# Bench rocking shaker for flasks and dishes, 10 kg load

**Who and why**
- Biology and chemistry labs mix cultures and wash gels by gentle see-saw rocking, often overnight and unattended.
- They need a digital bench shaker whose platform rocks to a set speed and time.

**Use**
- Carries 10 kg, with its centre of gravity up to 50 mm off the platform's centre.
- Tilts 8 to 10° each way, at any speed from 15 to 60 cycles a minute.
- Runs endlessly or for a set time of up to 16 hours, with speed and time both on show.
- Holds its position when it stops or loses power, even with a lopsided load.
- Usable platform of at least 280 x 280 mm. It lifts off for washing without tools, and vessel holders can be moved about on it.
- Comes with holders and conical flasks to ISO 1773: 25, 100, 250 and 500 ml, about 42, 65, 85 and 105 mm across. A flask goes in or out with one hand, under 30 N.

**Size**
- Footprint within 420 x 460 mm. Level platform no more than 180 mm above the bench.
- At most 12 kg without load, for one person to carry.

**Surroundings and safety**
- 5 to 40 °C indoors. Spills of water and media; wiped with detergent or 70% ethanol.
- Drip protection IP21.
- At least 25 mm of room under anything that swings down towards the body, at full tilt (finger gap of ISO 13854).

**Connections**
- 100 to 240 V mains through an IEC 60320 C14 inlet.
- RS232 on a nine-pin D-sub.

**Business**
- 3,000 a year.
- A middle-priced product: cost matters, but not ahead of years of quiet running.
- Processes and suppliers are open.

**Design reasoning**

**What 10 kg off centre does**

The hard case is 100 N standing 50 mm to one side: 100 x 50 = 5 N m about the rocking axis, reversing its effect on the drive every cycle. A motor directly on that axis would have to supply all of it, and hold it when the power fails. A crank and link do better. For a 9° tilt the crank's throw is sin 9° of the lever, so the crank sees only 5 x 10/64 = 0.8 N m. A steady turn then makes the rocking by itself, with no reversing and no end stops.

The ratio is fixed by the tilt, but the lever is mine to choose. At 32 mm the link carries 156 N, and 0.1 mm of slack costs 0.18° of tilt. At 100 mm it carries 50 N, but the throw grows to 15.6 mm and the motor moves 36 mm out, through the housing's wall. I take 64 mm with a 10 mm throw: 78 N in the link and 0.09° for the same slack. The load's height and the inertia at 70 cycles a minute raise this to an estimated 130 N and 1.3 N m, still to be tested.

I buy a self-locking worm gear motor, 1.6 N m at 76 rpm. The worm holds the platform wherever it stops, and an index pulse lets the processor stop it level. The driver limits the motor to 1.7 A, or 41 W at 24 V, which a 50 W supply covers.

**Weight past the plastic**

The platform rocks left and right about a front-to-back axis, so that its front edge doesn't dip as a whole towards the hand on the knobs. The pivots could sit on the housing, but a steady load there would creep the plastic and shift the axis. Instead two stainless posts, 13 mm thick and 298.8 mm apart, pass through the deck and stand on a 3 mm steel base. Each carries a lined M5 rod end, which forgives small errors of alignment.

The front post is worst off. It takes half of about 135 N of load and moving parts, and 73% of the link's pull: 68 + 95 = about 160 N. If only a 100 mm strip of base carries this between feet 304 mm apart, the stress through the post's hole is about 90 MPa, low for S355. The same strip would sag by about 2 mm, so the base's give has to be measured.

The carrier under the platform is 2 mm steel. Flat, it would give by about 1.5 mm under the link's pull alone; with folded edges it gives about 0.1 mm, at some 80 MPa with the platform's load on its middle as well. A 2 mm bracket joins it to the link and sees about 150 MPa at its screws. The link is an M5 rod between a third rod end and an aluminium big end with a sealed 625 bearing. Its length centres the swing.

**Height and fingers**

From the bench up: base top 23 mm, motor shaft 53, cover 94.5, pivots 140, platform 177.5. The platform's skirts are the tight place. They lie beyond the cover, but on posts of 70 mm they would still come within about 19 mm of its edge, measured slantwise. So the posts are 90 mm tall: at full tilt, with no load on, the skirts stay 29.5 mm above the cover's top and 50 mm over the deck. The carrier's side edges hang only 12.5 mm and stay 45.1 mm above the cover. The link's eye and bracket keep 45.5 mm.

**A top that comes off, and flasks that push in**

The platform is 4 mm aluminium, 320 x 320 mm, with 112 tapped M4 holes: 40 mm apart along a row, with the rows staggered 20 mm apart. After the countersink 3.1 mm of thread is left, over four turns; 3 mm sheet would leave three. Pressed-in nuts would add 112 parts. The front thumb screws run in open slots and only need slackening. The rear ones are threaded in the skirt and peg into the carrier, so they back out without being lost.

For the flasks I compare screw-up collars with spring fingers. Collars need two hands, so fingers win. Two crossed strips of stainless spring steel make four fingers, closed by a soft garter spring. The curls stand low enough for the flask's round heel to wedge them apart. I estimate 9 to 16 N to push in at a friction of 0.2. The soles stand on 3 mm spacers so that they can bend too.

**Keeping drips out**

The steel cover overhangs a 5 mm kerb round the housing's opening. A rubber boot closes the link's hole, O-rings seal the posts, collars stand under the knobs, weirs lead water past the rear sockets and a hood shelters the mains switch. Air enters through slots in the base, none of them under the supply, motor or driver board.

**Making 3,000 a year**

The housing has too many shapes for folded sheet, so it is moulded in flame-retardant ABS: 3 mm walls, 1° draft, panel features drawn along the pull and one side core for the switch. Knobs and the polycarbonate window are moulded too. Base, cover, carrier and brackets are laser cut and folded at a radius of one thickness, which needs no tooling of their own. The platform is turret punched and folded, then countersunk and tapped on a mill. Posts and crank are turned; the big end is sawn and milled; the boot is moulded in EPDM. Clamp strips are formed from strip and the flasks are blown. Motor, supply, rod ends, bearing, switch, encoders, readouts, feet and springs are bought.

**Putting it together**

1. Fit the feet, pillars, supply, driver board and inlet to the base.
2. Build motor, crank and link on their bracket, and bolt it down from below.
3. Fit window, control board, knobs and switch to the housing, plug in the harnesses and lower it on.
4. Connect the cover's earth, screw the cover on, pull the boot over the link and bolt the link bracket on in the open.
5. Bolt the posts to the carrier on the bench, which lines up their eyes. Lower them through the deck and screw them from below, with a bar through each post against turning. Then screw the carrier to the bracket from above.
6. Screw the clamps to the platform, set it on the carrier, fit the thumb screws and press in the flasks. Test earth, insulation, speed and angle.

**Check against the brief**

- Load: met on static stress for base, carrier and brackets, at most 150 of S355's 355 MPa (the motor bracket sees 130 N x 39.5 mm / 95 mm³ = 54 MPa at its front screws); the link bracket's fatigue life and the motor's margin, 1.3 of 1.6 N m, are to be tested.
- Tilt: met with no load. The eye sits 18 mm above the pivot axis, so the swing is slightly uneven: 9.1° one way and 8.8° the other. Under full load the base's give shifts it: the strip's 2 mm over the 64 mm lever would be 1.8°, so up to 10.9°, a miss. Steel rails under the base must hold the give between pivots and motor to 0.5 mm, or 0.45°. On the 8.8° side that leaves 0.35° for slack and the carrier's own give, which is to be tested; the rails add some weight.
- Speed: up to 70 cycles a minute by design; to be tested under load, and down to 15.
- Timer: four digits show 960 minutes; the processor's program is to be tested.
- Holding still: by the worm; to be tested with the lopsided load.
- Platform: met, 320 x 320 mm, off without tools, with movable clamps. Flasks and their clamps: met, one of each size, 42, 65, 85 and 105 mm across.
- Flask force: to be tested. The fingers should open up to a friction of about 0.35. A flask with a much sharper heel needs them spread by hand.
- Footprint: met, 364.5 x 410 mm over the switch hood. Height: met, 177.5 mm.
- Mass: estimated at 10 kg with clamps and flasks but without the rails; to be weighed with them.
- Finger gap: met with no load. The skirts' lowest edge is 124 mm up at full tilt, so 124 - 94.5 = 29.5 mm above the cover. Full load without the rails, at 10.9° and with the pivots 2 mm lower, would leave 23 mm of height, but the skirts also lie 14 mm out from the cover's edge: √(23² + 14²) = 27 mm. That is too near 25 mm to rest on an estimated sag, so the loaded gap isn't shown until the rails are worked out. The posts' sway is to be tested.
- IP21, 5 to 40 °C and wiping with detergent or ethanol: to be tested.
- Inlet and serial socket: met, a C14 and a nine-pin D-sub, with a supply for 100 to 240 V; the RS232 link is to be tested.
- Years of quiet running: to be tested.
- Price: not costed; parts, tools and assembly must be priced at 3,000 a year before release. Four strip sizes and two pad sizes are what I pay for one-handed clamping.

**What comes next**

1. Work out the rails against the tilt's miss: their section, and their course past feet, vents and screw heads, with the motor's pull on the base counted in. The model that follows doesn't have them yet.
2. Measure tilt and finger gap on a loaded sample. Both hold up the release, as does the costing.

design.py (build123d, millimetres) builds the pieces and their assembly, and ends with product, the parts list, where each made piece names the folder of its shop programs. Its other words: bodies: what moves as one, the first standing still; joins: how the copies of a body hold; joints: a tree, each at 0 in the pose drawn; after: joints that move first; holds_by: the pair that keeps a setting, or hand, or load; loose: taken away before the rest moves; stops: copies that meet at the end of a range; loops: pins that close a linkage; springs: their two ends; order: each copy with the way it comes from, and how far; show: about six seconds of the product at work; comes_out: pulls right out; in_place: wound, tied or threaded where it sits; limbs: a latch, tab or flap that bends as part of its piece; carries: the load of its use; yearly: how many are made in a year; spec: the ratings, loads, sizes and flows of such a product; harnesses: wires and cables with their ends, holds and runs, cut to length. Part 1 of 3:

FILE: design.py
import functools
import math

from build123d import *


UP, DOWN = (Align.CENTER, Align.CENTER, Align.MIN), (Align.CENTER, Align.CENTER, Align.MAX)
ABOVE, BELOW, AHEAD, BEHIND, RIGHT, LEFT = (0, 0, 1), (0, 0, -1), (0, -1, 0), (0, 1, 0), (1, 0, 0), (-1, 0, 0)


def corners(x, y):
    return [(i * x, j * y) for j in (-1, 1) for i in (-1, 1)]


def sin(degrees):
    return math.sin(math.radians(degrees))


def cos(degrees):
    return math.cos(math.radians(degrees))


def tan(degrees):
    return math.tan(math.radians(degrees))


# Housing
HALF_W, FRONT_Y, REAR_Y, CORNER_R = 180, -217, 180, 14
RIM_Z, DECK_Z, WALL, DRAFT, EDGE_R = 18, 74, 3, 1, 1.5
CREASE_Y, CREASE_R, SLOPE = -167, 16, 30
BOW_X, BOW_Y, BOW_R, BOW_BLEND = -87, -230, 285, 20
LOBE_Y, LOBE_R, LOBE_BLEND = -208.5, 18.5, 4
INNER_R = 0.8  # under the edge of the deck
OPENING_W, OPENING_D, KERB_T, KERB_H = 280, 268, 3, 5  # under the cover
WELLS, WELL_D, WELL_BOSS_D, WELL_FLOOR = corners(171, 120.5), 8.5, 12.5, 2.5
DIMPLE_X, DIMPLE_D = 9.5, 3
WELL_HOLE = 4.8  # with play for the moulding's shrinkage
POST_HOLE, SLEEVE_D, SLEEVE_H, SLEEVE_LEAD = 14, 17.6, 7, 0.8
WEIR_Y, WEIR_T, WEIR_H, WEIR_OVER = 175, 2, 3, 10  # weirs lead spills past the rear sockets
HOOD_Y, HOOD_Z, HOOD_W, HOOD_H, HOOD_OUT, HOOD_T = -148, 69.5, 37, 14, 4.5, 2.5
SWITCH_SEAT_X, SWITCH_Z, SWITCH_CUT = -178.5, 53, (22, 19.4)  # under the hood

# Control panel: x across, y up the slope from the crease, z out of its face
PANEL = Location((0, CREASE_Y, DECK_Z), (SLOPE, 0, 0))
KNOBS = [(70, -48), (130, -48)]
KNOB_D, KNOB_H, KNOB_GAP, KNOB_RIBS, RIB_H = 31.5, 13, 1.2, 60, 0.6
KNOB_WALL, HUB_D, KNOB_GRIP, KNOB_PLAY, CRUSH_R, CRUSH = 2, 9.4, 6, 0.1, 0.5, 0.1
COLLAR_D, COLLAR_H, COLLAR_HOLE = 14.4, 3, 10  # under each knob, to keep run-off from the encoder
ARROW_Y, ARROW_L, ARROW_W, ARROW_GAP = -25.5, 7, 5, 4.5
WINDOW_AT, WINDOW_W, WINDOW_H, WINDOW_T, WINDOW_GAP = (-91, -31.5), 107, 21, 1.5, 0.9
READOUTS, VIEW = [(WINDOW_AT[0] + side * 27, WINDOW_AT[1]) for side in (-1, 1)], (44, 14.5)
BOSSES = [(-150, -31.5), (-30, -31.5), (50, -42), (100, -22), (150, -42)]  # for the control board
BOSS_D, BOSS_H, PILOT_D, PILOT_DEEP = 4.4, 7, 1.7, 7
BOARD_T, CONTROL_W, CONTROL_Y = 1.6, 312, (-56.5, -14)
ENCODER_PINS, ENCODER_LUG = [(-7.5, 2.5), (-7.5, 0), (-7.5, -2.5), (7, 2.5), (7, -2.5)], 5.6  # 11 mm encoder
ENCODER_H = 6.5  # its body stays clear of the panel
ENCODER_Z = ENCODER_H - BOSS_H - WALL
SHAFT_D, SHAFT_FLAT, SHAFT_L, FLAT_L, BUSH_D, BUSH_L, PUSH = 6, 4.5, 15, 7, 7, 5, 0.5  # its shaft
LCD_W, LCD_H, LCD_T, LCD_LEDGE, LCD_PAD = 50, 22, 2.8, 2.5, (46, 16, 3)
LCD_PINS = [((k - 5.5) * 2.54, -13.5) for k in range(12)]

# Base and what stands on it
FOOT_D, FOOT_H, FOOT_SEAT, FEET = 38, 20, 5.6, [(x, y) for y in (-188, 152) for x in (-152, 152)]
BASE_T, BASE_INSET = 3, 4
FLOOR_Z = FOOT_H + BASE_T
REAR_X, REAR_TOP, RELIEF = (-148, 76), 69.5, 3  # the base's rear panel
REAR_FACE = REAR_Y - BASE_INSET - 1.5  # its top clears the housing's drafted wall
INLET_AT, INLET_CUT, INLET_EARS, INLET_ROOM = (-120, 48.5), (27.5, 32), [(-20, 0), (20, 0)], (48, 32)  # IEC 60320 C14 with a 5 x 20 fuse
PORT_AT, PORT_CUT = (45, 44), (35, 17)  # nine-pin D-sub
SUPPLY_AT, SUPPLY_HOLES, TERMINAL_PITCH = (-80, 0), corners(31, 37), 9.5
EARTH_AT, COVER_EARTH_AT, TOOTHED_T, RING_T = (-85, 118), (-50, 80), 0.5, 0.9
TAB_W, TAB_T, TAB_OUT, TAB_L = 6.3, 0.8, 9, 11  # the cover's earth tab, after DIN 46244
DRIVER_W, DRIVER_D, STANDOFF_H = 62, 80, 16
DRIVER_AT, DRIVER_HOLES = (PORT_AT[0], REAR_FACE - BASE_T - 1 - DRIVER_D / 2), [(x, y) for y in (-31, 29) for x in (-26, 26)]
PORT_LUGS = [(x, -9.12) for x in (-12.5, 12.5)]  # the D-sub's board locks and pins, from the board's edge
PORT_PINS = [((k - 4) * 2.77 / 2, -7.7 if k % 2 else -10.54) for k in range(9)]
MOTOR_NETS = ["M1", "M2", "+5V", "GND", "PULSE", "INDEX"]
CONTROL_NETS = ["+5V", "GND", "IN1", "IN2", "PULSE", "INDEX", "TX", "RX"]
VENTS, VENT = [(x + 10 * k, y) for x, y in ((-115, -85), (60, 45)) for k in range(8)], (3, 36)  # none lies under the supply, motor or driver
TIES = {"rear": (-152, 90), "flank": (-152, 10), "side": (-152, -70), "inner": (-25, 85), "middle": (20, 45), "front": (20, -95)}  # bridges for cable ties
TIE_SLOT, TIE_BRIDGE = (3, 6), 5
CLINCH_HOLE = 5.4  # for M4 clinch nuts
SHORT_PILLAR, LONG_PILLAR, PILLAR_TAP = 45, 70, 10

# Cover
COVER_W, COVER_D, COVER_T, COVER_GAP, COVER_SCREWS = 292, 282, 1.5, 0.5, corners(134.5, 125)
COVER_Z = FLOOR_Z + LONG_PILLAR + COVER_T
COVER_H = COVER_Z - DECK_Z - COVER_GAP
BOOT_HOLE, BOOT_LIP, BOOT_FLANGE, BOOT_WALL, BOOT_GRIP = 36, 3, 2, 1, 0.25  # the bellows round the link
BOOT_FOLDS, BOOT_NECK = [(17, 1), (22, 9), (12, 16), (19, 24), (8.5, 31), (15, 38.5), (5.2, 42.5)], (41.2, 45.7)  # the folds' radius and height, and the neck's lower and upper height

# Platform and carrier
PLATE, PLATE_T, PLATE_Z, SKIRT, SKIRT_R, HOLE_PITCH, HOLE_SINK = 320, 4, 177.5, 30, 14, 40, 5.8
PLATE_HOLES = [(i * HOLE_PITCH / 2, j * HOLE_PITCH / 2) for j in range(-7, 8) for i in range(-7, 8) if (i + j) % 2]  # M4
THUMB_X, THUMB_Z, THUMB_D, THUMB_H, THUMB_L, THUMB_FLUTES, THUMB_SLOT = 93, 157.5, 16, 10, 10, 12, 5
PADS, PAD_D, PAD_H = [(x, y) for y in (-130, -10, 130) for x in (-95, 95)], 10, 4
CARRIER_W, CARRIER_T, CARRIER_H, CARRIER_PLAY = 216, 2, 21.5, 0.6
PLATE_Y = CARRIER_PLAY  # the front skirt is clamped to the carrier, and all the play lies at the rear
CARRIER_SIDE = 12.5  # at full tilt its sides stay 45 mm over the cover
CARRIER_D, CARRIER_Z = PLATE - 2 * (PLATE_T + CARRIER_PLAY), PLATE_Z - PLATE_T - PAD_H
LUG_ROOT, LUG_TIP, LUG_BELOW, LUG_R = 33, 20, 7, 4

# Pivots
EYE_D, EYE_W, BALL_D, BALL_W, EYE_L, EYE_THREAD, EYE_SHANK, EYE_NECK = 16, 6, 11.11, 8, 27, 11, 8.9, 9  # female rod end M5, lined
WASHER_T, LOCK_T, PIVOT_HOLE = 1, 1.2, 5.3
POST_D, POST_H = 13, 90  # at full tilt the platform's skirts leave a finger over 25 mm to the cover
POST_STUD, POST_TAPS, POST_RUN_OUT = 16, {5: 8.5, 6: 12}, 3  # the M5 stud in its top and the M6 screw in its foot
POST_SEAL, GROOVE_D, GROOVE_W, GROOVE_AT = (9, 3), 9.2, 4, 47.5  # its O-ring is squeezed by a fifth
TOMMY_D, TOMMY_AT, FOOT_LOCK_T = 3, 53.5, 1.6  # a bar through the post holds it while its screws are tightened
PIVOT_Z, POST_Y = FLOOR_Z + POST_H + EYE_L, CARRIER_D / 2 - CARRIER_T - BALL_W / 2

# Drive: the crank's throw over the lever is the sine of the 9 degree tilt
THROW, LEVER, LINK_Y, MOTOR_Z, ROD_L = 10, 64, -70, 53, 70
LINK_TOP = 158  # at the bottom of the stroke its eye stays 45 mm over the cover
LINK_L = LINK_TOP - MOTOR_Z
CRANK_ANGLE = math.degrees(math.asin(THROW / (2 * LINK_L)))  # above the horizontal, with the platform level
CRANK_PIN = (LEVER + THROW * cos(CRANK_ANGLE), LINK_Y, MOTOR_Z + THROW * sin(CRANK_ANGLE))
CRANK_D, CRANK_T, SET_SCREW_L, PIN_SPACER = 32, 13, 10, 4
BEARING_D, BEARING_W, INNER_RING, CLIP_GROOVE, CLIP_SLOT, CLIP_T = 16, 5, 8.5, 16.8, 1.1, 1  # sealed ball bearing 625, and its circlip after DIN 472
BIG_END_W, BIG_END_T, BIG_END_L, BIG_END_HOLE, BIG_END_TAP = 25, 10, 25, 14, 10
MOTOR_SHAFT, MOTOR_FLAT, MOTOR_OUT, MOTOR_BOSS, MOTOR_TAP = 8, 7, 18, 16, 8
GEARBOX_L, GEARBOX_W, GEARBOX_H, GEARBOX_X = 68, 46, 42, 12  # its middle lies beside the shaft
CAN_D, CAN_L, CAN_DROP = 38, 57, 6
MOTOR_SOCKET = (GEARBOX_X, 0, -GEARBOX_H - 4.5)
CRANK_Y = LINK_Y + BEARING_W / 2 + PIN_SPACER
MOTOR_Y = CRANK_Y + MOTOR_OUT
MOTOR_HOLES = [(GEARBOX_X + x, y) for x, y in corners(29, 17)]
MOUNT_W, MOUNT_H, MOUNT_L, MOUNT_T, MOUNT_HOLES = 74, 55, 52, 3, [(GEARBOX_X + x, y) for y in (18, 42) for x in (-27, 27)]
ARM_W, ARM_L, ARM_T, ARM_TIP, ARM_HOLES = 44, 30, 2, 7.5, [(-13, 19), (13, 19)]  # the link bracket
ARM_SLOT = (7.5, 4.5)  # in the carrier, so that the bracket finds the link's plane
ARM_Y, ARM_Z = LINK_Y + BALL_W / 2 + 2 * WASHER_T, CARRIER_Z - CARRIER_T  # two washers keep the rod end's shank clear
BOOT_AT = (LEVER + (LINK_TOP - COVER_Z - sum(BOOT_NECK) / 2) * tan(2 * CRANK_ANGLE), LINK_Y)

# Conical flasks with the diameters of ISO 1773, by millilitres: body, height, neck, shoulder's height, rim, flare's height, heel radius, wall, marks
FLASKS = {
    25: (42, 63, 18.5, 47, 22, 5, 9.5, 1.2, (15, 26.5)),  # at 15 and 25 ml
    100: (65, 103, 32.5, 72, 43, 11, 14, 1.5, (16.5, 24, 32.5)),  # at 40, 60 and 80 ml
    250: (85, 135, 34, 102, 44, 12, 20, 1.6, (24, 34.5, 47.5)),  # at 100, 150 and 200 ml
    500: (105, 178, 38, 142, 48, 10, 27, 1.8, (31.5, 45, 61.5)),  # at 200, 300 and 400 ml
}
# Their clamps: place on the platform, turn, reach of the heels, height of the ring, finger's width, thickness, screws, pad
# The rings stand low enough for a flask's heel to meet the curls at about 30 degrees and wedge them apart
CLAMPS = {
    25: ((-40, -100), -15, 27.5, 33, 8, 0.5, (0,), 36),
    100: ((80, -100), -13, 38, 46, 8, 0.5, (0,), 36),
    250: ((-80, 40), 0, 51, 60, 15, 0.6, (-20, 20), 64),
    500: ((80, 40), 0, 63, 80, 15, 0.6, (-20, 20), 64),
}
HEEL_R = {25: 5, 100: 5, 250: 7, 500: 9}
CURL_R, CURL_ANGLE, GARTER_D, GARTER_WIRE, BEAD = 3, 300, 4, 0.4, 2.4
CLAMP_LIFT = 3  # spacers leave the soles free to bend down, so that a push from above opens the fingers
GARTER_FREE = 0.97  # of its fitted length: its shut coils keep the empty clamp open
DISC_T, PAD_SINK, GRIP = 4, 9.4, 0.2  # the pad's thickness and countersink, and the fingers' press on the glass
OVERBEND, SPREAD = 1, 13  # degrees that the fingers are formed inward, and that they spring aside


def on_panel(x, y, z):
    return tuple((PANEL * Pos(x, y, z)).position)


def rounded(points):
    """A face through (x, y) or (x, y, corner radius)."""
    with BuildSketch(mode=Mode.PRIVATE) as face:
        Polygon(*[p[:2] for p in points], align=None)
        for x, y, r in (p for p in points if len(p) == 3):
            fillet(face.vertices().sort_by_distance((x, y, 0))[0], r)
    return face.sketch


def channel(width, depth, t):
    """The section of a sheet with both edges folded down; its top lies on the x axis."""
    x = width / 2
    return rounded([(-x, -depth), (t - x, -depth), (t - x, -t, t), (x - t, -t, t), (x - t, -depth), (x, -depth), (x, 0, 2 * t), (-x, 0, 2 * t)])


def angle(along_x, along_y, t):
    """The section of a sheet with one bend; its outer corner is the origin."""
    return rounded([(0, 0, 2 * t), (along_x, 0), (along_x, t), (t, t, t), (t, along_y), (0, along_y)])


def plan(inset):
    """The housing's outline at its rim."""
    with BuildSketch(mode=Mode.PRIVATE) as outline:
        with Locations((0, (FRONT_Y + REAR_Y) / 2)):
            Rectangle(2 * HALF_W, REAR_Y - FRONT_Y)
        bow_end = BOW_X + math.sqrt(BOW_R**2 - (BOW_Y + BOW_R - FRONT_Y) ** 2)
        bow_side = BOW_Y + BOW_R - math.sqrt(BOW_R**2 - (HALF_W + BOW_X) ** 2)
        with Locations((-HALF_W, FRONT_Y)):
            Rectangle(HALF_W, 10, align=Align.MIN, mode=Mode.SUBTRACT)
        with BuildLine():
            ThreePointArc((-HALF_W, bow_side), (BOW_X, BOW_Y), (bow_end, FRONT_Y))
            Polyline((bow_end, FRONT_Y), (0, FRONT_Y), (0, 0), (-HALF_W, 0), (-HALF_W, bow_side))
        make_face()
        with Locations(*[(x, LOBE_Y) for x, _ in KNOBS]):
            Circle(LOBE_R)
        fillet([v for v in outline.vertices() if 0 < v.X < HALF_W - 1 and abs(v.Y - FRONT_Y) < 0.01], LOBE_BLEND)
        fillet(outline.vertices().sort_by_distance((bow_end, FRONT_Y, 0))[0], BOW_BLEND)
        fillet([v for v in outline.vertices() if abs(v.X) > HALF_W - 0.01], CORNER_R)
        if inset:
            offset(amount=-inset)
    return outline.sketch


@functools.cache
def shell_body(inset):
    """The housing's outer form, or what lies so far inside it."""
    crease, top, run = CREASE_Y + inset * tan(SLOPE / 2), DECK_Z - inset, 80
    with BuildPart(mode=Mode.PRIVATE) as body:
        with BuildSketch(Plane.XY.offset(RIM_Z)):
            add(plan(inset))
        extrude(amount=DECK_Z - RIM_Z + 2, taper=DRAFT)
        with BuildSketch(Plane.YZ):
            add(rounded([(crease - run, 0), (REAR_Y + 5, 0), (REAR_Y + 5, top), (crease, top, CREASE_R - inset), (crease - run, top - run * tan(SLOPE))]))
        extrude(amount=HALF_W + 5, both=True, mode=Mode.INTERSECT)
        roof = [edge for face in body.faces() if face.normal_at().Z > 0.5 for edge in face.edges()]
        fillet([edge for edge in roof if roof.count(edge) == 1], INNER_R if inset else EDGE_R)
    return body.part


def notch(at, cut):
    """An opening in the rear wall round a socket, open to the rim."""
    (x, z), half, top = at, cut[0] / 2 + 3, cut[1] / 2 + 3
    foot = half + (z + top - RIM_Z + 1) * tan(3)
    return rounded([(x - foot, RIM_Z - 1), (x + foot, RIM_Z - 1), (x + half, z + top, 2), (x - half, z + top, 2)])


def make_housing(drilled=True):
    inside, seat = DECK_Z - WALL, FLOOR_Z + SHORT_PILLAR
    with BuildPart() as housing:
        add(shell_body(0))
        add(shell_body(WALL), mode=Mode.SUBTRACT)
        with BuildSketch(Plane.XY.offset(DECK_Z)):  # a kerb keeps spills out of the opening
            RectangleRounded(OPENING_W + 2 * KERB_T + 0.4, OPENING_D + 2 * KERB_T + 0.4, 6 + KERB_T)
        extrude(amount=KERB_H, taper=DRAFT)
        with BuildSketch(Plane.XY.offset(inside)):
            RectangleRounded(OPENING_W + 0.4, OPENING_D + 0.4, 6)
        extrude(amount=WALL + KERB_H, taper=DRAFT, mode=Mode.SUBTRACT)
        with Locations(*[(x, y, seat) for x, y in WELLS]):
            Cone(WELL_BOSS_D / 2, WELL_BOSS_D / 2 + 0.1, inside - seat + 1, align=UP)
            Cylinder(WELL_HOLE / 2, WELL_FLOOR, align=UP, mode=Mode.SUBTRACT)
        with Locations(*[(x, y, seat + WELL_FLOOR) for x, y in WELLS]):
            Cone(WELL_D / 2 - 0.1, WELL_D / 2, DECK_Z - seat - WELL_FLOOR, align=UP, mode=Mode.SUBTRACT)
        with Locations((0, -POST_Y, DECK_Z), (0, POST_Y, DECK_Z)):
            Cone(SLEEVE_D / 2 - 0.1, SLEEVE_D / 2, SLEEVE_H, align=DOWN)
            Cylinder(POST_HOLE / 2, SLEEVE_H, align=DOWN, mode=Mode.SUBTRACT)
            Cone(POST_HOLE / 2, POST_HOLE / 2 + SLEEVE_LEAD * tan(30), SLEEVE_LEAD, align=DOWN, mode=Mode.SUBTRACT)
        with Locations((DIMPLE_X, -POST_Y, DECK_Z)):
            Cylinder(DIMPLE_D / 2, 0.5, align=DOWN, mode=Mode.SUBTRACT)
        with BuildSketch(Plane.XZ.offset(-REAR_Y)):
            add([notch(INLET_AT, INLET_ROOM), notch(PORT_AT, PORT_CUT)])
        extrude(amount=WALL + 2, mode=Mode.SUBTRACT)
        with BuildSketch(Plane.XY.offset(DECK_Z)):
            for (x, _), (wide, _) in ((INLET_AT, INLET_ROOM), (PORT_AT, PORT_CUT)):
                with Locations((x, WEIR_Y)):
                    SlotOverall(wide + 2 * WEIR_OVER, WEIR_T)
        extrude(amount=WEIR_H, taper=2)

        floor = Plane(PANEL).offset(-WINDOW_T)  # the window's recess and the arrows are sunk along the mould's pull
        lean = WINDOW_T * tan(SLOPE)
        with BuildSketch(floor), Locations((WINDOW_AT[0], WINDOW_AT[1] - lean / 2)):
            Rectangle(WINDOW_W + 2 * WINDOW_GAP, WINDOW_H + 2 * WINDOW_GAP + lean)
        extrude(amount=WALL, dir=ABOVE, mode=Mode.SUBTRACT)
        with BuildSketch(Plane(PANEL).offset(-0.3)):
            for x, side in ((x, side) for x, _ in KNOBS for side in (-1, 1)):
                root = x + side * ARROW_GAP / 2
                Polygon((root, ARROW_Y + side * ARROW_W / 2), (root, ARROW_Y - side * ARROW_W / 2), (root + side * ARROW_L, ARROW_Y), align=None)
        extrude(amount=1, dir=ABOVE, mode=Mode.SUBTRACT)
        with BuildSketch(floor), Locations(*READOUTS):
            Rectangle(*VIEW)
        extrude(amount=WALL, dir=BELOW, mode=Mode.SUBTRACT)
        with Locations(*[on_panel(x, y, 0) for x, y in KNOBS]):
            add(make_collar())
            Cone(COLLAR_HOLE / 2 + 0.2, COLLAR_HOLE / 2 - 0.2, 5 * WALL, mode=Mode.SUBTRACT)
        with Locations(*[PANEL * Pos(x, y, -WALL - BOSS_H) for x, y in BOSSES]):
            add(make_boss())
            if drilled:
                Cylinder(PILOT_D / 2, PILOT_DEEP, align=UP, mode=Mode.SUBTRACT)

        add(make_hood())
        with BuildSketch(Plane.YZ.offset(SWITCH_SEAT_X)), Locations((HOOD_Y, SWITCH_Z)):
            RectangleRounded(SWITCH_CUT[0] + 4, SWITCH_CUT[1] + 3.6, 1.5)
        extrude(amount=-2, mode=Mode.SUBTRACT)
        with BuildSketch(Plane.YZ.offset(SWITCH_SEAT_X)), Locations((HOOD_Y, SWITCH_Z)):
            Rectangle(*SWITCH_CUT)
        extrude(amount=WALL, taper=DRAFT, mode=Mode.SUBTRACT)
    return housing.part


def make_boss():
    """A boss for the control board: its hole is drilled square to the panel, and its upper flank follows the mould's pull."""
    high = BOSS_H + 0.5
    run = high * tan(SLOPE) + 0.5
    with BuildPart(mode=Mode.PRIVATE) as boss:
        with BuildSketch():
            SlotCenterToCenter(0.4, BOSS_D, rotation=90)
        with BuildSketch(Plane.XY.offset(high)), Locations((0, run / 2 - 0.2)):
            SlotCenterToCenter(run, BOSS_D + 0.16, rotation=90)
        loft()
    return boss.part


def make_collar():
    """The collar round an encoder's bush: it rises along the mould's pull, and ends parallel to the panel."""
    face = Plane.XY.rotated((SLOPE, 0, 0))
    with BuildPart(mode=Mode.PRIVATE) as collar:
        Cone(COLLAR_D / 2 + 0.2, COLLAR_D / 2 - 0.2, 6 * WALL)
        split(bisect_by=face.offset(COLLAR_H), keep=Keep.BOTTOM)
        split(bisect_by=face.offset(-1))
    return collar.part


def make_hood():
    """The drip hood over the mains switch."""
    root, tip = 1.5 - HALF_W, -HALF_W - HOOD_OUT
    with BuildPart(mode=Mode.PRIVATE) as hood:
        with BuildSketch(Plane.YZ.offset(root)), Locations((HOOD_Y, HOOD_Z - HOOD_H)):
            RectangleRounded(HOOD_W, 2 * HOOD_H, 2)
        extrude(amount=root - tip, dir=LEFT)
        draft(hood.faces().filter_by(lambda f: abs(f.normal_at().X) < 0.5), Plane((root, 0, 0), z_dir=LEFT), 2)
        with BuildSketch(Plane.YZ.offset(root)), Locations((HOOD_Y, HOOD_Z - HOOD_T - HOOD_H)):
            Rectangle(HOOD_W - 2 * HOOD_T, 2 * HOOD_H)
        with BuildSketch(Plane.YZ.offset(tip)), Locations((HOOD_Y, HOOD_Z - HOOD_T - HOOD_H)):
            Rectangle(HOOD_W - 2 * HOOD_T + 0.4, 2 * HOOD_H + 0.4)
        loft(mode=Mode.SUBTRACT)
        with BuildSketch(Plane.XZ):
            Polygon((root, HOOD_Z - HOOD_H), (root, HOOD_Z), (tip, HOOD_Z), (tip, HOOD_Z - HOOD_T - 1), align=None)
        extrude(amount=-FRONT_Y, mode=Mode.INTERSECT)
    return hood.part


def make_window():
    with BuildPart() as window:
        with BuildSketch():
            RectangleRounded(WINDOW_W, WINDOW_H, 0.6)
        extrude(amount=WINDOW_T, taper=2)
    return window.part


def make_knob():
    r, lean = KNOB_D / 2 - RIB_H, KNOB_H * tan(1.5)
    seat = ENCODER_Z + SHAFT_L - KNOB_GAP  # the shaft's end
    with BuildPart() as knob:
        Cone(r, r - lean, KNOB_H, align=UP)
        fillet(knob.edges().sort_by(Axis.Z)[-1], 1)
        for z, top in ((0, r + RIB_H), (KNOB_H - 1.2, r + RIB_H - lean)):
            with BuildSketch(Plane.XY.offset(z)):
                Polygon(*[Vector(top * share, 0).rotate(Axis.Z, (k + part) * 360 / KNOB_RIBS) for k in range(KNOB_RIBS) for part, share in ((-0.4, 0.95), (-0.15, 1), (0.15, 1), (0.4, 0.95))], align=None)
        loft(ruled=True)
        Cone(r - KNOB_WALL, r - KNOB_WALL - lean, seat, align=UP, mode=Mode.SUBTRACT)
        with Locations((0, 0, seat - FLAT_L)):
            Cone(HUB_D / 2 - 0.1, HUB_D / 2 + 0.1, FLAT_L, align=UP)
        with BuildSketch(Plane.XY.offset(seat - KNOB_GRIP)) as bore:  # for the encoder's flatted 6 mm shaft
            Circle(SHAFT_D / 2 + KNOB_PLAY)
            with Locations((SHAFT_FLAT - SHAFT_D / 2 + KNOB_PLAY, 0)):
                Rectangle(SHAFT_D, SHAFT_D, align=(Align.MIN, Align.CENTER), mode=Mode.SUBTRACT)
        extrude(amount=KNOB_GRIP, mode=Mode.SUBTRACT)
        extrude(bore.sketch, amount=KNOB_GRIP - FLAT_L, taper=-8, mode=Mode.SUBTRACT)
        for reach, turn in ((SHAFT_FLAT - SHAFT_D / 2, 0), (SHAFT_D / 2, 120), (SHAFT_D / 2, 240)):  # three ribs that the shaft crushes
            with Locations(Vector(reach - CRUSH + CRUSH_R, 0, seat - KNOB_GRIP + 1).rotate(Axis.Z, turn)):
                Cylinder(CRUSH_R, KNOB_GRIP - 1, align=UP)
                Cone(CRUSH_R / 2, CRUSH_R, 1, align=DOWN)
    return knob.part


def shifted(points, by):
    return [(x + by[0], y + by[1]) for x, y in points]


MOUNT_AT = (LEVER, MOTOR_Y - MOUNT_T)
ARM_SCREWS = shifted(ARM_HOLES, (LEVER, ARM_Y))
POSTS, PILLARS, MOUNT_SCREWS = [(0, -POST_Y), (0, POST_Y)], WELLS + COVER_SCREWS, shifted(MOUNT_HOLES, MOUNT_AT)
BASE_HOLES = {6.6: POSTS + FEET, 4.5: PILLARS + MOUNT_SCREWS, 3.4: shifted(SUPPLY_HOLES, SUPPLY_AT), 4.2: shifted(DRIVER_HOLES, DRIVER_AT), 4: [EARTH_AT]}


def base_floor():
    """The flat of the base as far as the rear panel's bend, with vents and bridges for cable ties."""
    with BuildSketch(mode=Mode.PRIVATE) as floor:
        add(plan(BASE_INSET))
        with Locations((sum(REAR_X) / 2, REAR_FACE)):
            Rectangle(REAR_X[1] - REAR_X[0], 4 * BASE_T, mode=Mode.SUBTRACT)
        with Locations((REAR_X[0] - RELIEF / 2, REAR_FACE), (REAR_X[1] + RELIEF / 2, REAR_FACE)):
            SlotOverall(6 * BASE_T + RELIEF, RELIEF, rotation=90, mode=Mode.SUBTRACT)
        with Locations(*VENTS):
            SlotOverall(VENT[1], VENT[0], rotation=90, mode=Mode.SUBTRACT)
        with Locations(*TIES.values()), GridLocations(TIE_BRIDGE + TIE_SLOT[0], 0, 2, 1):
            SlotOverall(TIE_SLOT[1], TIE_SLOT[0], rotation=90, mode=Mode.SUBTRACT)
    return floor.sketch


def make_base():
    with BuildPart() as base:
        with BuildSketch(Plane.XY.offset(FOOT_H)):
            add(base_floor())
            for d, points in BASE_HOLES.items():
                with Locations(*points):
                    Circle(d / 2, mode=Mode.SUBTRACT)
        extrude(amount=BASE_T)
        with BuildSketch(Plane((REAR_X[1], REAR_FACE, FOOT_H), x_dir=AHEAD, z_dir=LEFT)):
            add(angle(3 * BASE_T, REAR_TOP - FOOT_H, BASE_T))
        extrude(amount=REAR_X[1] - REAR_X[0])
        with BuildSketch(Plane.XZ.offset(-REAR_FACE)):
            for at, cut in ((INLET_AT, INLET_CUT), (PORT_AT, PORT_CUT)):
                with Locations(at):
                    RectangleRounded(*cut, 1.5)
            with Locations(*shifted(INLET_EARS, INLET_AT)):
                Circle(1.7)
        extrude(amount=BASE_T, mode=Mode.SUBTRACT)
    return base.part


def make_cover():
    t, h = COVER_T, COVER_H
    with BuildPart() as cover:
        with BuildSketch(Plane.XZ):
            add(channel(COVER_W, h, t))
        extrude(amount=COVER_D / 2 - 2 * t, both=True)
        with BuildSketch(Plane.YZ):
            add(channel(COVER_D, h, t))
        extrude(amount=COVER_W / 2 - 2 * t, both=True)
        with Locations((0, 0, -h)):  # below the bends the flanges run on and close the corners
            with GridLocations(COVER_W - t, 0, 2, 1):
                Box(t, COVER_D - 2 * (t + COVER_GAP), h - 2 * t, align=UP)
            with GridLocations(0, COVER_D - t, 1, 2):
                Box(COVER_W, t, h - 2 * t, align=UP)
        with BuildSketch():
            with Locations(*COVER_SCREWS):
                Circle(2.25)
            with Locations(COVER_EARTH_AT):
                Circle(2)  # for an M4 clinch stud
            with Locations(BOOT_AT):
                Circle(BOOT_HOLE / 2)
        extrude(amount=-t, mode=Mode.SUBTRACT)
    return cover.part


def boot_section():
    """A grooved foot that snaps into the cover, three folds, and a neck that is stretched over the rod end's shank."""
    hole, neck, (low, high) = BOOT_HOLE / 2, EYE_SHANK / 2 - BOOT_GRIP, BOOT_NECK
    with BuildSketch(mode=Mode.PRIVATE) as section:
        with BuildLine():
            FilletPolyline(*BOOT_FOLDS, radius=1.2)
            offset(amount=BOOT_WALL / 2)
        make_face()
        with Locations((neck, low)):
            RectangleRounded(2 * BOOT_WALL, high - low, 0.5, align=Align.MIN)
        with Locations((hole - BOOT_FLANGE, -COVER_T - BOOT_FLANGE)):
            RectangleRounded(BOOT_FLANGE + BOOT_LIP, COVER_T + 2 * BOOT_FLANGE, 0.5, align=Align.MIN)
        with Locations((hole + BOOT_GRIP, BOOT_GRIP - COVER_T)):
            Rectangle(BOOT_LIP, COVER_T - 2 * BOOT_GRIP, align=Align.MIN, mode=Mode.SUBTRACT)
    return section.sketch


def make_link_boot():
    with BuildPart() as boot:
        with BuildSketch(Plane.XZ):
            add(boot_section())
        revolve(axis=Axis.Z)
    return boot.part


def make_post():
    with BuildPart() as post:
        Cylinder(POST_D / 2, POST_H, align=UP)
        chamfer(post.edges().filter_by(GeomType.CIRCLE), 0.5)
        with BuildSketch(Plane.XY.offset(GROOVE_AT)):
            Circle(POST_D)
            Circle(GROOVE_D / 2, mode=Mode.SUBTRACT)
        extrude(amount=GROOVE_W / 2, both=True, mode=Mode.SUBTRACT)
        for m, core, end in ((6, 5, Location()), (5, 4.2, Location((0, 0, POST_H), (180, 0, 0)))):
            with Locations(end):
                Cylinder(m / 2, POST_TAPS[m], align=UP, mode=Mode.SUBTRACT)  # M6 below, M5 above
                Cylinder(core / 2, POST_TAPS[m] + POST_RUN_OUT, align=UP, mode=Mode.SUBTRACT)
        with Locations((0, 0, TOMMY_AT)):
            Cylinder(TOMMY_D / 2, 2 * POST_D, rotation=(0, 90, 0), mode=Mode.SUBTRACT)
    return post.part


def lug(root, pivot):
    return rounded([(-LUG_TIP / 2, pivot - LUG_BELOW, LUG_R), (LUG_TIP / 2, pivot - LUG_BELOW, LUG_R), (LUG_ROOT / 2, root), (-LUG_ROOT / 2, root)])


def make_carrier():
    t, h, pivot = CARRIER_T, CARRIER_H, PIVOT_Z - CARRIER_Z
    with BuildPart() as carrier:
        with BuildSketch(Plane.XZ):
            add(channel(CARRIER_W, CARRIER_SIDE, t))
        extrude(amount=CARRIER_D / 2 - 2 * t, both=True)
        with BuildSketch(Plane.YZ):
            add(channel(CARRIER_D, h, t))
        extrude(amount=CARRIER_W / 2 - 2 * t, both=True)
        with BuildSketch(Plane.XZ.offset(CARRIER_D / 2 - t), Plane.XZ.offset(-CARRIER_D / 2)):
            add(lug(-h, pivot))
        extrude(amount=t)
        with BuildSketch(Plane.XZ):
            with Locations((0, pivot)):
                Circle(PIVOT_HOLE / 2)
            with Locations((-THUMB_X, THUMB_Z - CARRIER_Z), (THUMB_X, THUMB_Z - CARRIER_Z)):
                Circle(CLINCH_HOLE / 2)  # for clinch nuts in front, and the thumb screws' tips at the rear
        extrude(amount=CARRIER_D, both=True, mode=Mode.SUBTRACT)
        with BuildSketch(), Locations(*ARM_SCREWS):
            SlotOverall(*ARM_SLOT, rotation=90)
        extrude(amount=-t, mode=Mode.SUBTRACT)
    return carrier.part


def arm_face(top, eye):
    """The outline of the link bracket's hanging leg."""
    return rounded([(-ARM_TIP, eye - ARM_TIP, LUG_R), (ARM_TIP, eye - ARM_TIP, LUG_R), (ARM_W / 2, eye), (ARM_W / 2, top), (-ARM_W / 2, top), (-ARM_W / 2, eye)])


def make_link_bracket():
    eye = LINK_TOP - ARM_Z
    with BuildPart() as arm:
        with BuildSketch(Plane((0, 0, 0), x_dir=BEHIND, z_dir=LEFT)):
            add(angle(ARM_L, ARM_TIP - eye, ARM_T))
        extrude(amount=ARM_W / 2, both=True)
        with BuildSketch(Plane.XZ):
            add(arm_face(0, eye))
        extrude(amount=-ARM_L, mode=Mode.INTERSECT)
        with Locations(*ARM_HOLES):
            Cylinder(CLINCH_HOLE / 2, ARM_T, align=DOWN, mode=Mode.SUBTRACT)
        with Locations((0, 0, eye)):
            Cylinder(PIVOT_HOLE / 2, 2 * ARM_T, rotation=(90, 0, 0), mode=Mode.SUBTRACT)
    return arm.part


def make_motor_bracket():
    with BuildPart() as mount:
        with BuildSketch(Plane.YZ.offset(GEARBOX_X)):
            add(angle(MOUNT_L, MOUNT_H, MOUNT_T))
        extrude(amount=MOUNT_W / 2, both=True)
        with Locations(*MOUNT_HOLES):
            Cylinder(CLINCH_HOLE / 2, MOUNT_T, align=UP, mode=Mode.SUBTRACT)
        with BuildSketch(Plane.XZ), Locations((0, MOTOR_Z - FLOOR_Z)):
            Circle(MOTOR_BOSS / 2 + 0.5)
            with Locations(*MOTOR_HOLES):
                Circle(2.25)
        extrude(amount=-MOUNT_T, mode=Mode.SUBTRACT)
    return mount.part


def make_crank():
    with BuildPart() as crank:
        Cylinder(CRANK_D / 2, CRANK_T, align=DOWN)
        chamfer(crank.edges().filter_by(GeomType.CIRCLE), 0.5)
        Cylinder(MOTOR_SHAFT / 2, CRANK_T, align=DOWN, mode=Mode.SUBTRACT)  # H7, kept free of zinc
        with Locations((THROW, 0)):
            Cylinder(2.5, CRANK_T, align=DOWN, mode=Mode.SUBTRACT)  # M5
        with Locations(Location((0, 0, -CRANK_T / 2), (0, -90, 0))):
            Cylinder(2.5, CRANK_D, align=UP, mode=Mode.SUBTRACT)  # M5
    return crank.part


def make_big_end():
    with BuildPart() as end:
        with Locations((0, -BIG_END_W / 2)):
            Box(BIG_END_W, BIG_END_W / 2 + BIG_END_L, BIG_END_T, align=(Align.CENTER, Align.MIN, Align.CENTER))
        Hole(BIG_END_HOLE / 2)
        with Locations((0, 0, -BEARING_W / 2)):
            Cylinder(BEARING_D / 2, BIG_END_T, align=UP, mode=Mode.SUBTRACT)  # K7
        with Locations((0, 0, BEARING_W / 2)):
            Cylinder(CLIP_GROOVE / 2, CLIP_SLOT, align=UP, mode=Mode.SUBTRACT)
        with Locations(Location((0, BIG_END_L, 0), (90, 0, 0))):
            Cylinder(2.5, BIG_END_TAP, align=UP, mode=Mode.SUBTRACT)  # M5
            Cylinder(2.1, BIG_END_TAP + 3, align=UP, mode=Mode.SUBTRACT)
    return end.part


def make_platform():
    x, thumb = PLATE / 2, THUMB_Z - PLATE_Z
    with BuildPart() as platform:
        with BuildSketch(Plane.YZ):
            add(channel(PLATE, SKIRT, PLATE_T))
        extrude(amount=x, both=True)
        with BuildSketch(Plane.XZ):
            add(rounded([(-x, -SKIRT, SKIRT_R), (x, -SKIRT, SKIRT_R), (x, 0), (-x, 0)]))
        extrude(amount=PLATE, both=True, mode=Mode.INTERSECT)
        with BuildSketch(Plane.XZ), Locations((-THUMB_X, -SKIRT), (THUMB_X, -SKIRT)):  # slots for the front thumb screws
            SlotCenterToCenter(2 * (thumb + SKIRT + 0.5), THUMB_SLOT, rotation=90)
        extrude(amount=x, mode=Mode.SUBTRACT)
        with BuildSketch(Plane.XZ), Locations((-THUMB_X, thumb), (THUMB_X, thumb)):  # M4 for the rear ones
            Circle(2)
        extrude(amount=-x, mode=Mode.SUBTRACT)
        with Locations(*PLATE_HOLES):
            CounterSinkHole(2, HOLE_SINK / 2, PLATE_T, 90)
    return platform.part


def cone_of(ml):
    """A flask's half angle, and the radius at which its cone would meet the floor."""
    body, _, neck, shoulder, _, _, heel, *_ = FLASKS[ml]
    dx, dz = body / 2 - heel - neck / 2, shoulder - heel
    half = math.degrees(math.atan2(dx, dz) + math.asin(heel / math.hypot(dx, dz)))
    return half, neck / 2 + shoulder * tan(half)


def flask_profiles(ml):
    """The outside and the room, as (r, z) or (r, z, corner radius)."""
    _, h, neck, shoulder, rim, flare, heel, w, _ = FLASKS[ml]
    half, foot = cone_of(ml)
    outer = [(0, 0), (foot, 0, heel), (neck / 2, shoulder, 20), (neck / 2, h - flare, flare / 2), (rim / 2 - 1, h - BEAD), (rim / 2, h - BEAD, 0.8), (rim / 2, h, 1.2), (0, h)]
    inner = [(0, w), (foot - w * tan(half) - w / cos(half), w, heel - w), (neck / 2 - w, shoulder - w * tan(half / 2), 20 + w), (neck / 2 - w, h - flare + w / 3, flare / 2 + w), (rim / 2 - 2, h), (rim / 2 - 2, h + 1), (0, h + 1)]
    return outer, inner


def make_flask(ml):
    (outer, inner), (half, foot) = flask_profiles(ml), cone_of(ml)
    with BuildPart() as flask:
        with BuildSketch(Plane.XZ):
            add(rounded(outer))
            add(rounded(inner), mode=Mode.SUBTRACT)
        revolve(axis=Axis.Z)
        with BuildSketch(Plane.XZ), Locations(*[Location((foot - z * tan(half), z), half) for z in FLASKS[ml][-1]]):
            Rectangle(0.3, 0.6)  # volume marks
        revolve(axis=Axis.Z, revolution_arc=25, mode=Mode.SUBTRACT)
    return flask.part


def finger_of(ml):
    """A finger's lean, its straight length, and the radius at which its curl's centre stands."""
    _, _, reach, high, _, t, *_ = CLAMPS[ml]
    (half, foot), heel = cone_of(ml), HEEL_R[ml] + t
    curl = foot - (high - t / 2 - DISC_T) * tan(half) + (CURL_R + t - GRIP) / cos(half)
    dx, dz, apart = curl - reach + heel, high - heel, heel + CURL_R
    lean = math.degrees(math.atan2(dz, dx) - math.acos(apart / math.hypot(dx, dz)))
    return lean, math.sqrt(dx**2 + dz**2 - apart**2), curl


def make_clamp_strip(ml):
    """Two of these cross under the flask, and make its four fingers."""
    _, _, reach, _, width, t, screws, _ = CLAMPS[ml]
    lean, straight, _ = finger_of(ml)
    with BuildPart() as strip:
        with BuildSketch(Plane.XZ):
            with BuildLine():
                sole = Line((0, 0), (reach - HEEL_R[ml] - t, 0))
                heel = JernArc(sole @ 1, sole % 1, HEEL_R[ml] + t, 90 + lean)
                shank = Line(heel @ 1, heel @ 1 + (heel % 1) * straight)
                JernArc(shank @ 1, shank % 1, CURL_R, -CURL_ANGLE)
                offset(amount=t, side=Side.LEFT)
            make_face()
        extrude(amount=width / 2, both=True)
        mirror(about=Plane.YZ)
        with Locations(*[(x, 0) for x in screws]):
            Cylinder(2.25, t, align=UP, mode=Mode.SUBTRACT)
    return strip.part


def make_clamp_pad(ml):
    *_, width, t, screws, d = CLAMPS[ml]
    with BuildPart() as pad:
        Cylinder(d / 2, DISC_T, align=UP)
        Box(width + 1, d, t, align=UP, mode=Mode.SUBTRACT)  # for the upper strip
        with Locations(*[(x, 0, DISC_T) for x in screws]):
            CounterSinkHole(2.25, PAD_SINK / 2, DISC_T, 90)
    return pad.part


def make_control_board():
    with BuildPart() as board:
        with BuildSketch():
            with Locations((0, sum(CONTROL_Y) / 2)):
                Rectangle(CONTROL_W, CONTROL_Y[1] - CONTROL_Y[0])
            with Locations(*BOSSES):
                Circle(1.35, mode=Mode.SUBTRACT)
            with Locations(*READOUTS), Locations(*LCD_PINS):
                Circle(0.45, mode=Mode.SUBTRACT)
            with Locations(*KNOBS):
                with Locations(*ENCODER_PINS):
                    Circle(0.5, mode=Mode.SUBTRACT)
                with GridLocations(0, 2 * ENCODER_LUG, 1, 2):
                    SlotOverall(2.8, 1.5, mode=Mode.SUBTRACT)
        extrude(amount=BOARD_T)
    return board.part


def make_readout_pad():
    with BuildPart() as pad:
        with BuildSketch():
            RectangleRounded(*LCD_PAD[:2], 1)
        extrude(amount=LCD_PAD[2])
    return pad.part


def make_driver_board():
    with BuildPart() as board:
        Box(DRIVER_W, DRIVER_D, BOARD_T, align=UP)
        with Locations(*DRIVER_HOLES, *shifted(PORT_LUGS, (0, DRIVER_D / 2))):
            Hole(1.6)
        with Locations(*shifted(PORT_PINS, (0, DRIVER_D / 2))):
            Hole(0.5)
    return board.part


# Bought parts


def garter_radius(ml):
    return math.hypot(finger_of(ml)[2] - CURL_R, CLAMPS[ml][4] / 2) + GARTER_D / 2


def make_garter_spring(ml):
    """It bears on the edges of the fingers, and its ends screw together inside a curl."""
    with BuildPart() as spring:
        with BuildSketch(Plane.XZ), Locations((garter_radius(ml), 0)):
            Circle(GARTER_D / 2)
            Circle(GARTER_D / 2 - GARTER_WIRE, mode=Mode.SUBTRACT)
        revolve(axis=Axis.Z, revolution_arc=359)
    return spring.part


def make_screw(d, length, head_d, head_h, key=0):
    """With a key size a socket cap screw, else a pan head with a cross recess."""
    with BuildPart() as screw:
        Cylinder(head_d / 2, head_h, align=UP)
        fillet(screw.edges().sort_by(Axis.Z)[-1], head_h * (0.1 if key else 0.55))
        Cylinder(d / 2, length, align=DOWN)
        chamfer(screw.edges().sort_by(Axis.Z)[0], d / 10)
        with BuildSketch(Plane.XY.offset(head_h)):
            if key:
                RegularPolygon(key / 2, 6, major_radius=False)
            else:
                Rectangle(d * 1.1, d / 4)
                Rectangle(d / 4, d * 1.1)
        extrude(amount=-0.55 * head_h, mode=Mode.SUBTRACT)
    return screw.part


def make_button_screw(d, length, key):
    with BuildPart() as screw:
        with BuildSketch(Plane.XZ):
            with BuildLine():
                rim = Polyline((0.4 * d, 0.55 * d), (0, 0.55 * d), (0, -length), (d / 2, -length), (d / 2, 0), (0.95 * d, 0), (0.95 * d, 0.1 * d))
                RadiusArc(rim @ 0, rim @ 1, d)
            make_face()
        revolve(axis=Axis.Z)
        with BuildSketch(Plane.XY.offset(0.55 * d)):
            RegularPolygon(key / 2, 6, major_radius=False)
        extrude(amount=-0.35 * d, mode=Mode.SUBTRACT)
    return screw.part


def make_countersunk_screw(d, length, key):
    with BuildPart() as screw:
        Cone(d / 2, 1.12 * d, 0.62 * d, align=DOWN)
        Cylinder(d / 2, length, align=DOWN)
        with BuildSketch():
            RegularPolygon(key / 2, 6, major_radius=False)
        extrude(amount=-0.4 * d, mode=Mode.SUBTRACT)
    return screw.part


def make_set_screw(length):
    with BuildPart() as screw:
        Cylinder(2.5, length, align=DOWN)
        chamfer(screw.edges().sort_by(Axis.Z)[0], 0.6)
        with BuildSketch():
            RegularPolygon(1.25, 6, major_radius=False)
        extrude(amount=-2.5, mode=Mode.SUBTRACT)
    return screw.part


def make_ring(bore, d, h):
    with BuildPart() as ring:
        Cylinder(d / 2, h, align=UP)
        if bore:
            Hole(bore / 2)
    return ring.part


def make_nut(d, flats, h, collar=0):
    with BuildPart() as nut:
        with BuildSketch():
            RegularPolygon(flats / 2, 6, major_radius=False)
        extrude(amount=h)
        Cylinder(flats / 2 - 0.3, h + collar, align=UP)
        Hole(d / 2)
    return nut.part


def make_clinch_nut():
    with BuildPart() as nut:
        Cylinder(3.95, 2, align=UP)
        Cylinder(CLINCH_HOLE / 2, 0.9, align=DOWN)
        Hole(2)
    return nut.part


def make_pillar(h):
    with BuildPart() as pillar:
        with BuildSketch():
            RegularPolygon(3.5, 6, major_radius=False, rotation=30)
        extrude(amount=h)
        with Locations((0, 0, 0), (0, 0, h - PILLAR_TAP)):
            Cylinder(2, PILLAR_TAP, align=UP, mode=Mode.SUBTRACT)
    return pillar.part


def make_thumb_screw():
    with BuildPart() as screw:
        with Locations((0, 0, 2)):
            Cylinder(THUMB_D / 2, THUMB_H - 2, align=UP)
        fillet(screw.edges().sort_by(Axis.Z)[-1], 0.8)
        with PolarLocations(THUMB_D / 2 + 0.5, THUMB_FLUTES):
            Cylinder(1.3, THUMB_H - 1.5, align=UP, mode=Mode.SUBTRACT)
        Cylinder(5.5, 2, align=UP)
        Cylinder(2, THUMB_L, align=DOWN)
    return screw.part


def make_rod_end():
    with BuildPart() as body:
        Cylinder(EYE_D / 2, EYE_W, rotation=(90, 0, 0))
        fillet(body.edges().filter_by(GeomType.CIRCLE), 0.9)
        with BuildSketch(Plane.XY.offset(-EYE_L)):
            RegularPolygon(4.5, 6, major_radius=False)
        extrude(amount=4)
        with Locations((0, 0, -EYE_L)):
            Cylinder(EYE_SHANK / 2, EYE_L - EYE_NECK, align=UP)
            Cylinder(2.5, EYE_THREAD, align=UP, mode=Mode.SUBTRACT)
        with Locations((0, 0, -EYE_NECK)):
            Cone(EYE_SHANK / 2, EYE_W / 2 - 0.2, EYE_NECK - 6.5, align=UP)
        Sphere(BALL_D / 2 + 0.03, mode=Mode.SUBTRACT)
    return body.part


def make_rod_end_ball():
    with BuildPart() as ball:
        Sphere(BALL_D / 2)
        Box(BALL_D + 1, BALL_W, BALL_D + 1, mode=Mode.INTERSECT)
        Cylinder(2.5, BALL_W, rotation=(90, 0, 0), mode=Mode.SUBTRACT)
    return ball.part


def make_outer_ring():
    with BuildPart() as ring:
        Cylinder(BEARING_D / 2, BEARING_W, align=UP)
        Hole(INNER_RING / 2 + 0.03)
        with Locations((0, 0, 0), (0, 0, BEARING_W)):  # the seals lie below its faces
            Cylinder(BEARING_D / 2 - 1.3, 0.6, mode=Mode.SUBTRACT)
    return ring.part


def make_circlip():
    r, band, gap, lug = CLIP_GROOVE / 2, 2, 4.2, 3.8
    eyes = [(side * (gap + lug) / 2, -math.sqrt((r - lug / 2) ** 2 - ((gap + lug) / 2) ** 2)) for side in (-1, 1)]
    with BuildPart() as clip:
        with BuildSketch():
            Circle(r)
            with Locations((0, -0.2 * band)):
                Circle(r - 0.8 * band, mode=Mode.SUBTRACT)
            with Locations(*eyes):
                Circle(lug / 2 - 0.1)
                Circle(0.85, mode=Mode.SUBTRACT)
            Rectangle(gap + 1, CLIP_GROOVE, align=(Align.CENTER, Align.MAX), mode=Mode.SUBTRACT)
        extrude(amount=CLIP_T)
    return clip.part

def make_gearbox():
    with BuildPart() as gearbox:
        with BuildSketch(), Locations((GEARBOX_X, 0)):
            RectangleRounded(GEARBOX_L, GEARBOX_W, 3)
        extrude(amount=-GEARBOX_H)
        Cylinder(MOTOR_BOSS / 2, 2.5, align=UP)
        with Locations(*MOTOR_HOLES):
            Cylinder(2, 2 * MOTOR_TAP, mode=Mode.SUBTRACT)
        Cylinder(MOTOR_SHAFT / 2 + 0.05, 2 * (GEARBOX_H - 4), mode=Mode.SUBTRACT)
        with Locations(MOTOR_SOCKET):  # six ways: the motor, and its Hall sensors
            Box(15, 5, 5, align=UP)
            Box(13, 3.6, 3.5, align=UP, mode=Mode.SUBTRACT)
    return gearbox.part


def make_gear_motor():
    root = Location((GEARBOX_X + GEARBOX_L / 2, -CAN_DROP, -GEARBOX_H / 2), (0, 90, 0))
    with BuildPart() as motor:
        with Locations(root):
            Cylinder(CAN_D / 2, CAN_L, align=UP)
        fillet(motor.faces().sort_by(Axis.X)[-1].edges(), 1.5)
        with Locations(root):
            Cylinder(0.2 * CAN_D, CAN_L + 2.5, align=UP)  # rear bearing
    return motor.part


def make_motor_shaft():
    with BuildPart() as shaft:
        with Locations((0, 0, MOTOR_OUT)):
            Cylinder(MOTOR_SHAFT / 2, MOTOR_OUT + GEARBOX_H - 4, align=DOWN)
        chamfer(shaft.edges().sort_by(Axis.Z)[-1], 0.4)
        with Locations((MOTOR_FLAT, 0, MOTOR_OUT)):
            Box(MOTOR_SHAFT, MOTOR_SHAFT, 14, align=DOWN, mode=Mode.SUBTRACT)
    return shaft.part


TERMINALS, TERMINAL_Z = [((k - 0.5) * TERMINAL_PITCH, 41) for k in range(5)], 17  # L, N, earth, minus, plus
SUPPLY_THREAD = 2  # as deep as a screw may enter


def make_supply():
    with BuildPart() as supply:
        Box(82, 99, 1.5, align=UP)
        with Locations((0, -8.5)):
            Box(82, 82, 30, align=UP)
            with Locations((0, 0, 30)), GridLocations(9, 0, 8, 1):  # vents
                Box(3, 60, 1, align=DOWN, mode=Mode.SUBTRACT)
        with Locations((TERMINALS[2][0], 40)):
            Box(5 * TERMINAL_PITCH, 15, TERMINAL_Z, align=UP)
            with GridLocations(TERMINAL_PITCH, 0, 6, 1):
                Box(1.5, 15, 25, align=UP)
        with Locations(*TERMINALS):
            Cylinder(3.3, TERMINAL_Z + 2.5, align=UP)
        with Locations(*SUPPLY_HOLES):
            Cylinder(3, 4, align=UP)
            Cylinder(1.5, SUPPLY_THREAD + 1, align=UP, mode=Mode.SUBTRACT)  # tapped through the case
    return supply.part


INLET_PINS = [(-7, 3), (7, 3), (0, 7)]


def make_inlet():
    w, h = INLET_CUT
    with BuildPart() as inlet:
        with BuildSketch():
            RectangleRounded(31, 36, 2)
            with Locations(*INLET_EARS):
                Circle(5)
            make_hull()
        extrude(amount=3)
        with Locations(*[(x, y, 3) for x, y in INLET_EARS]):
            CounterSinkHole(1.7, 3.2, 3, 90)
        with BuildSketch():
            RectangleRounded(w - 0.4, h - 0.4, 2.3)
        extrude(amount=-24)
        with BuildSketch(Plane.XY.offset(3)):
            Polygon((-12.3, -3.3), (12.3, -3.3), (12.3, 8.3), (7.3, 13.3), (-7.3, 13.3), (-12.3, 8.3), align=None)
        extrude(amount=-16.5, mode=Mode.SUBTRACT)
        for (x, y), long in zip(INLET_PINS, (12, 12, 15)):  # earth makes first
            with Locations((x, y, -13.5)):
                Box(2, 4, long, align=UP)
        with Locations(*[(x, y, -24) for x, y in INLET_PINS]):
            Box(0.8, 6.3, 8, align=DOWN)
        with BuildSketch(Plane.XY.offset(3)), Locations((0, -10.2)):  # fuse drawer
            Rectangle(24, 8)
            Rectangle(23, 7, mode=Mode.SUBTRACT)
        extrude(amount=-1.5, mode=Mode.SUBTRACT)
    return inlet.part


def make_earth_tab():
    with BuildPart() as tab:
        with BuildSketch(Plane((TAB_OUT, 0, 0), x_dir=LEFT, z_dir=BEHIND)):
            add(angle(TAB_OUT, TAB_L, TAB_T))
        extrude(amount=TAB_W / 2, both=True)
        Cylinder(4, TAB_T, align=UP)
        Hole(2.15)
    return tab.part


def make_serial_socket():
    """Nine-way D-sub after IEC 60807-3."""
    face = Plane((0, 0, 6.25), x_dir=LEFT, z_dir=BEHIND)
    with BuildPart() as socket:
        Box(30.8, 12.5, 12.5, align=(Align.CENTER, Align.MAX, Align.MIN))
        with BuildSketch(face):
            add(rounded([(-6.9, -3.95, 2), (6.9, -3.95, 2), (8.3, 3.95, 2), (-8.3, 3.95, 2)]))
            with Locations(*[(x, 1.42 if y < -9 else -1.42) for x, y in PORT_PINS]):
                Rectangle(1.1, 1.1, mode=Mode.SUBTRACT)
            with Locations(*[(x, 0) for x, _ in PORT_LUGS]):
                RegularPolygon(2.7, 6)
                Circle(1.4, mode=Mode.SUBTRACT)
        extrude(amount=6)
        with Locations(*PORT_LUGS):
            Cylinder(1.55, 3, align=DOWN)
        with Locations(*PORT_PINS):
            Box(0.6, 0.6, 3, align=DOWN)
    return socket.part


POLES, OUTER_TAB = (-5.5, 5.5), 7  # the mains switch's terminals
SWITCH_TABS, SWITCH_DEEP, ROCKER_TILT, ROCKER_Z = [(x, y) for x in (0, OUTER_TAB) for y in POLES], 12.5, 10, 1
# In each pole a sprung plunger sits in the saddle of a contact blade, and throws it over dead centre
CASE_ROOM, CASE_FLOOR, DIVIDER_T, DIVIDER_TOP = (16.9, 20.3), -11.3, 1.2, -2.4
FULCRUM_Z, CRADLE, CRADLE_V, STRAP_W, STRAP_T = -10.5, 2.6, 55, 1.5, 0.5
BLADE_T, SADDLE_Z, SADDLE_R, SADDLE_V, SADDLE_PLAY, CONTACT_AT, CONTACT_R = 1, 4, 1.5, 62, 0.03, (-6, 3), 0.8
STEM_D, STEM_L, PLUNGER_D, PLUNGER_L, TIP_R, NECK_L, NECK_V, TOGGLE_PLAY = 4, 6.3, 2.4, 4.5, 1, 1.35, 29, 0.1
TOGGLE_WIRE, TOGGLE_COILS, TOGGLE_FREE, TOGGLE_RATE = 0.3, 8, 6.6, 1.08
BLADE_TILT = math.degrees(math.asin((ROCKER_Z - FULCRUM_Z) * sin(ROCKER_TILT) / SADDLE_Z)) - ROCKER_TILT
TOGGLE_L = SADDLE_Z * sin(BLADE_TILT) / sin(ROCKER_TILT) + TIP_R - PLUNGER_L  # the spring as fitted


def make_switch():
    with BuildPart() as switch:
        with BuildSketch():
            RectangleRounded(21, 24, 1)
        extrude(amount=2)
        Box(18.9, 21.7, SWITCH_DEEP, align=DOWN)
        with BuildSketch(Plane.XZ):  # snaps
            Polygon((9.4, -8), (10.2, -2.9), (9.4, -2), align=None)
            mirror(about=Plane.YZ)
        extrude(amount=4.8, both=True)
        with Locations((0, 0, CASE_FLOOR)):
            Box(*CASE_ROOM, 2 * SWITCH_DEEP, align=UP, mode=Mode.SUBTRACT)
            Box(CASE_ROOM[0], DIVIDER_T, DIVIDER_TOP - CASE_FLOOR, align=UP)  # parts the poles, and stops the rocker
        add(make_terminals())
        with Locations((0, 0, ROCKER_Z)):
            Cylinder(0.65, 21.2, rotation=(90, 0, 0), mode=Mode.SUBTRACT)
        with Locations(*[(x, y, -SWITCH_DEEP) for x, y in SWITCH_TABS]):
            Box(0.8, 4.8, 7.5, align=DOWN)
    return switch.part


def vee(half_angle, high):
    """A notch whose point is the origin."""
    return rounded([(0, 0), (high * tan(half_angle), high), (-high * tan(half_angle), high)])
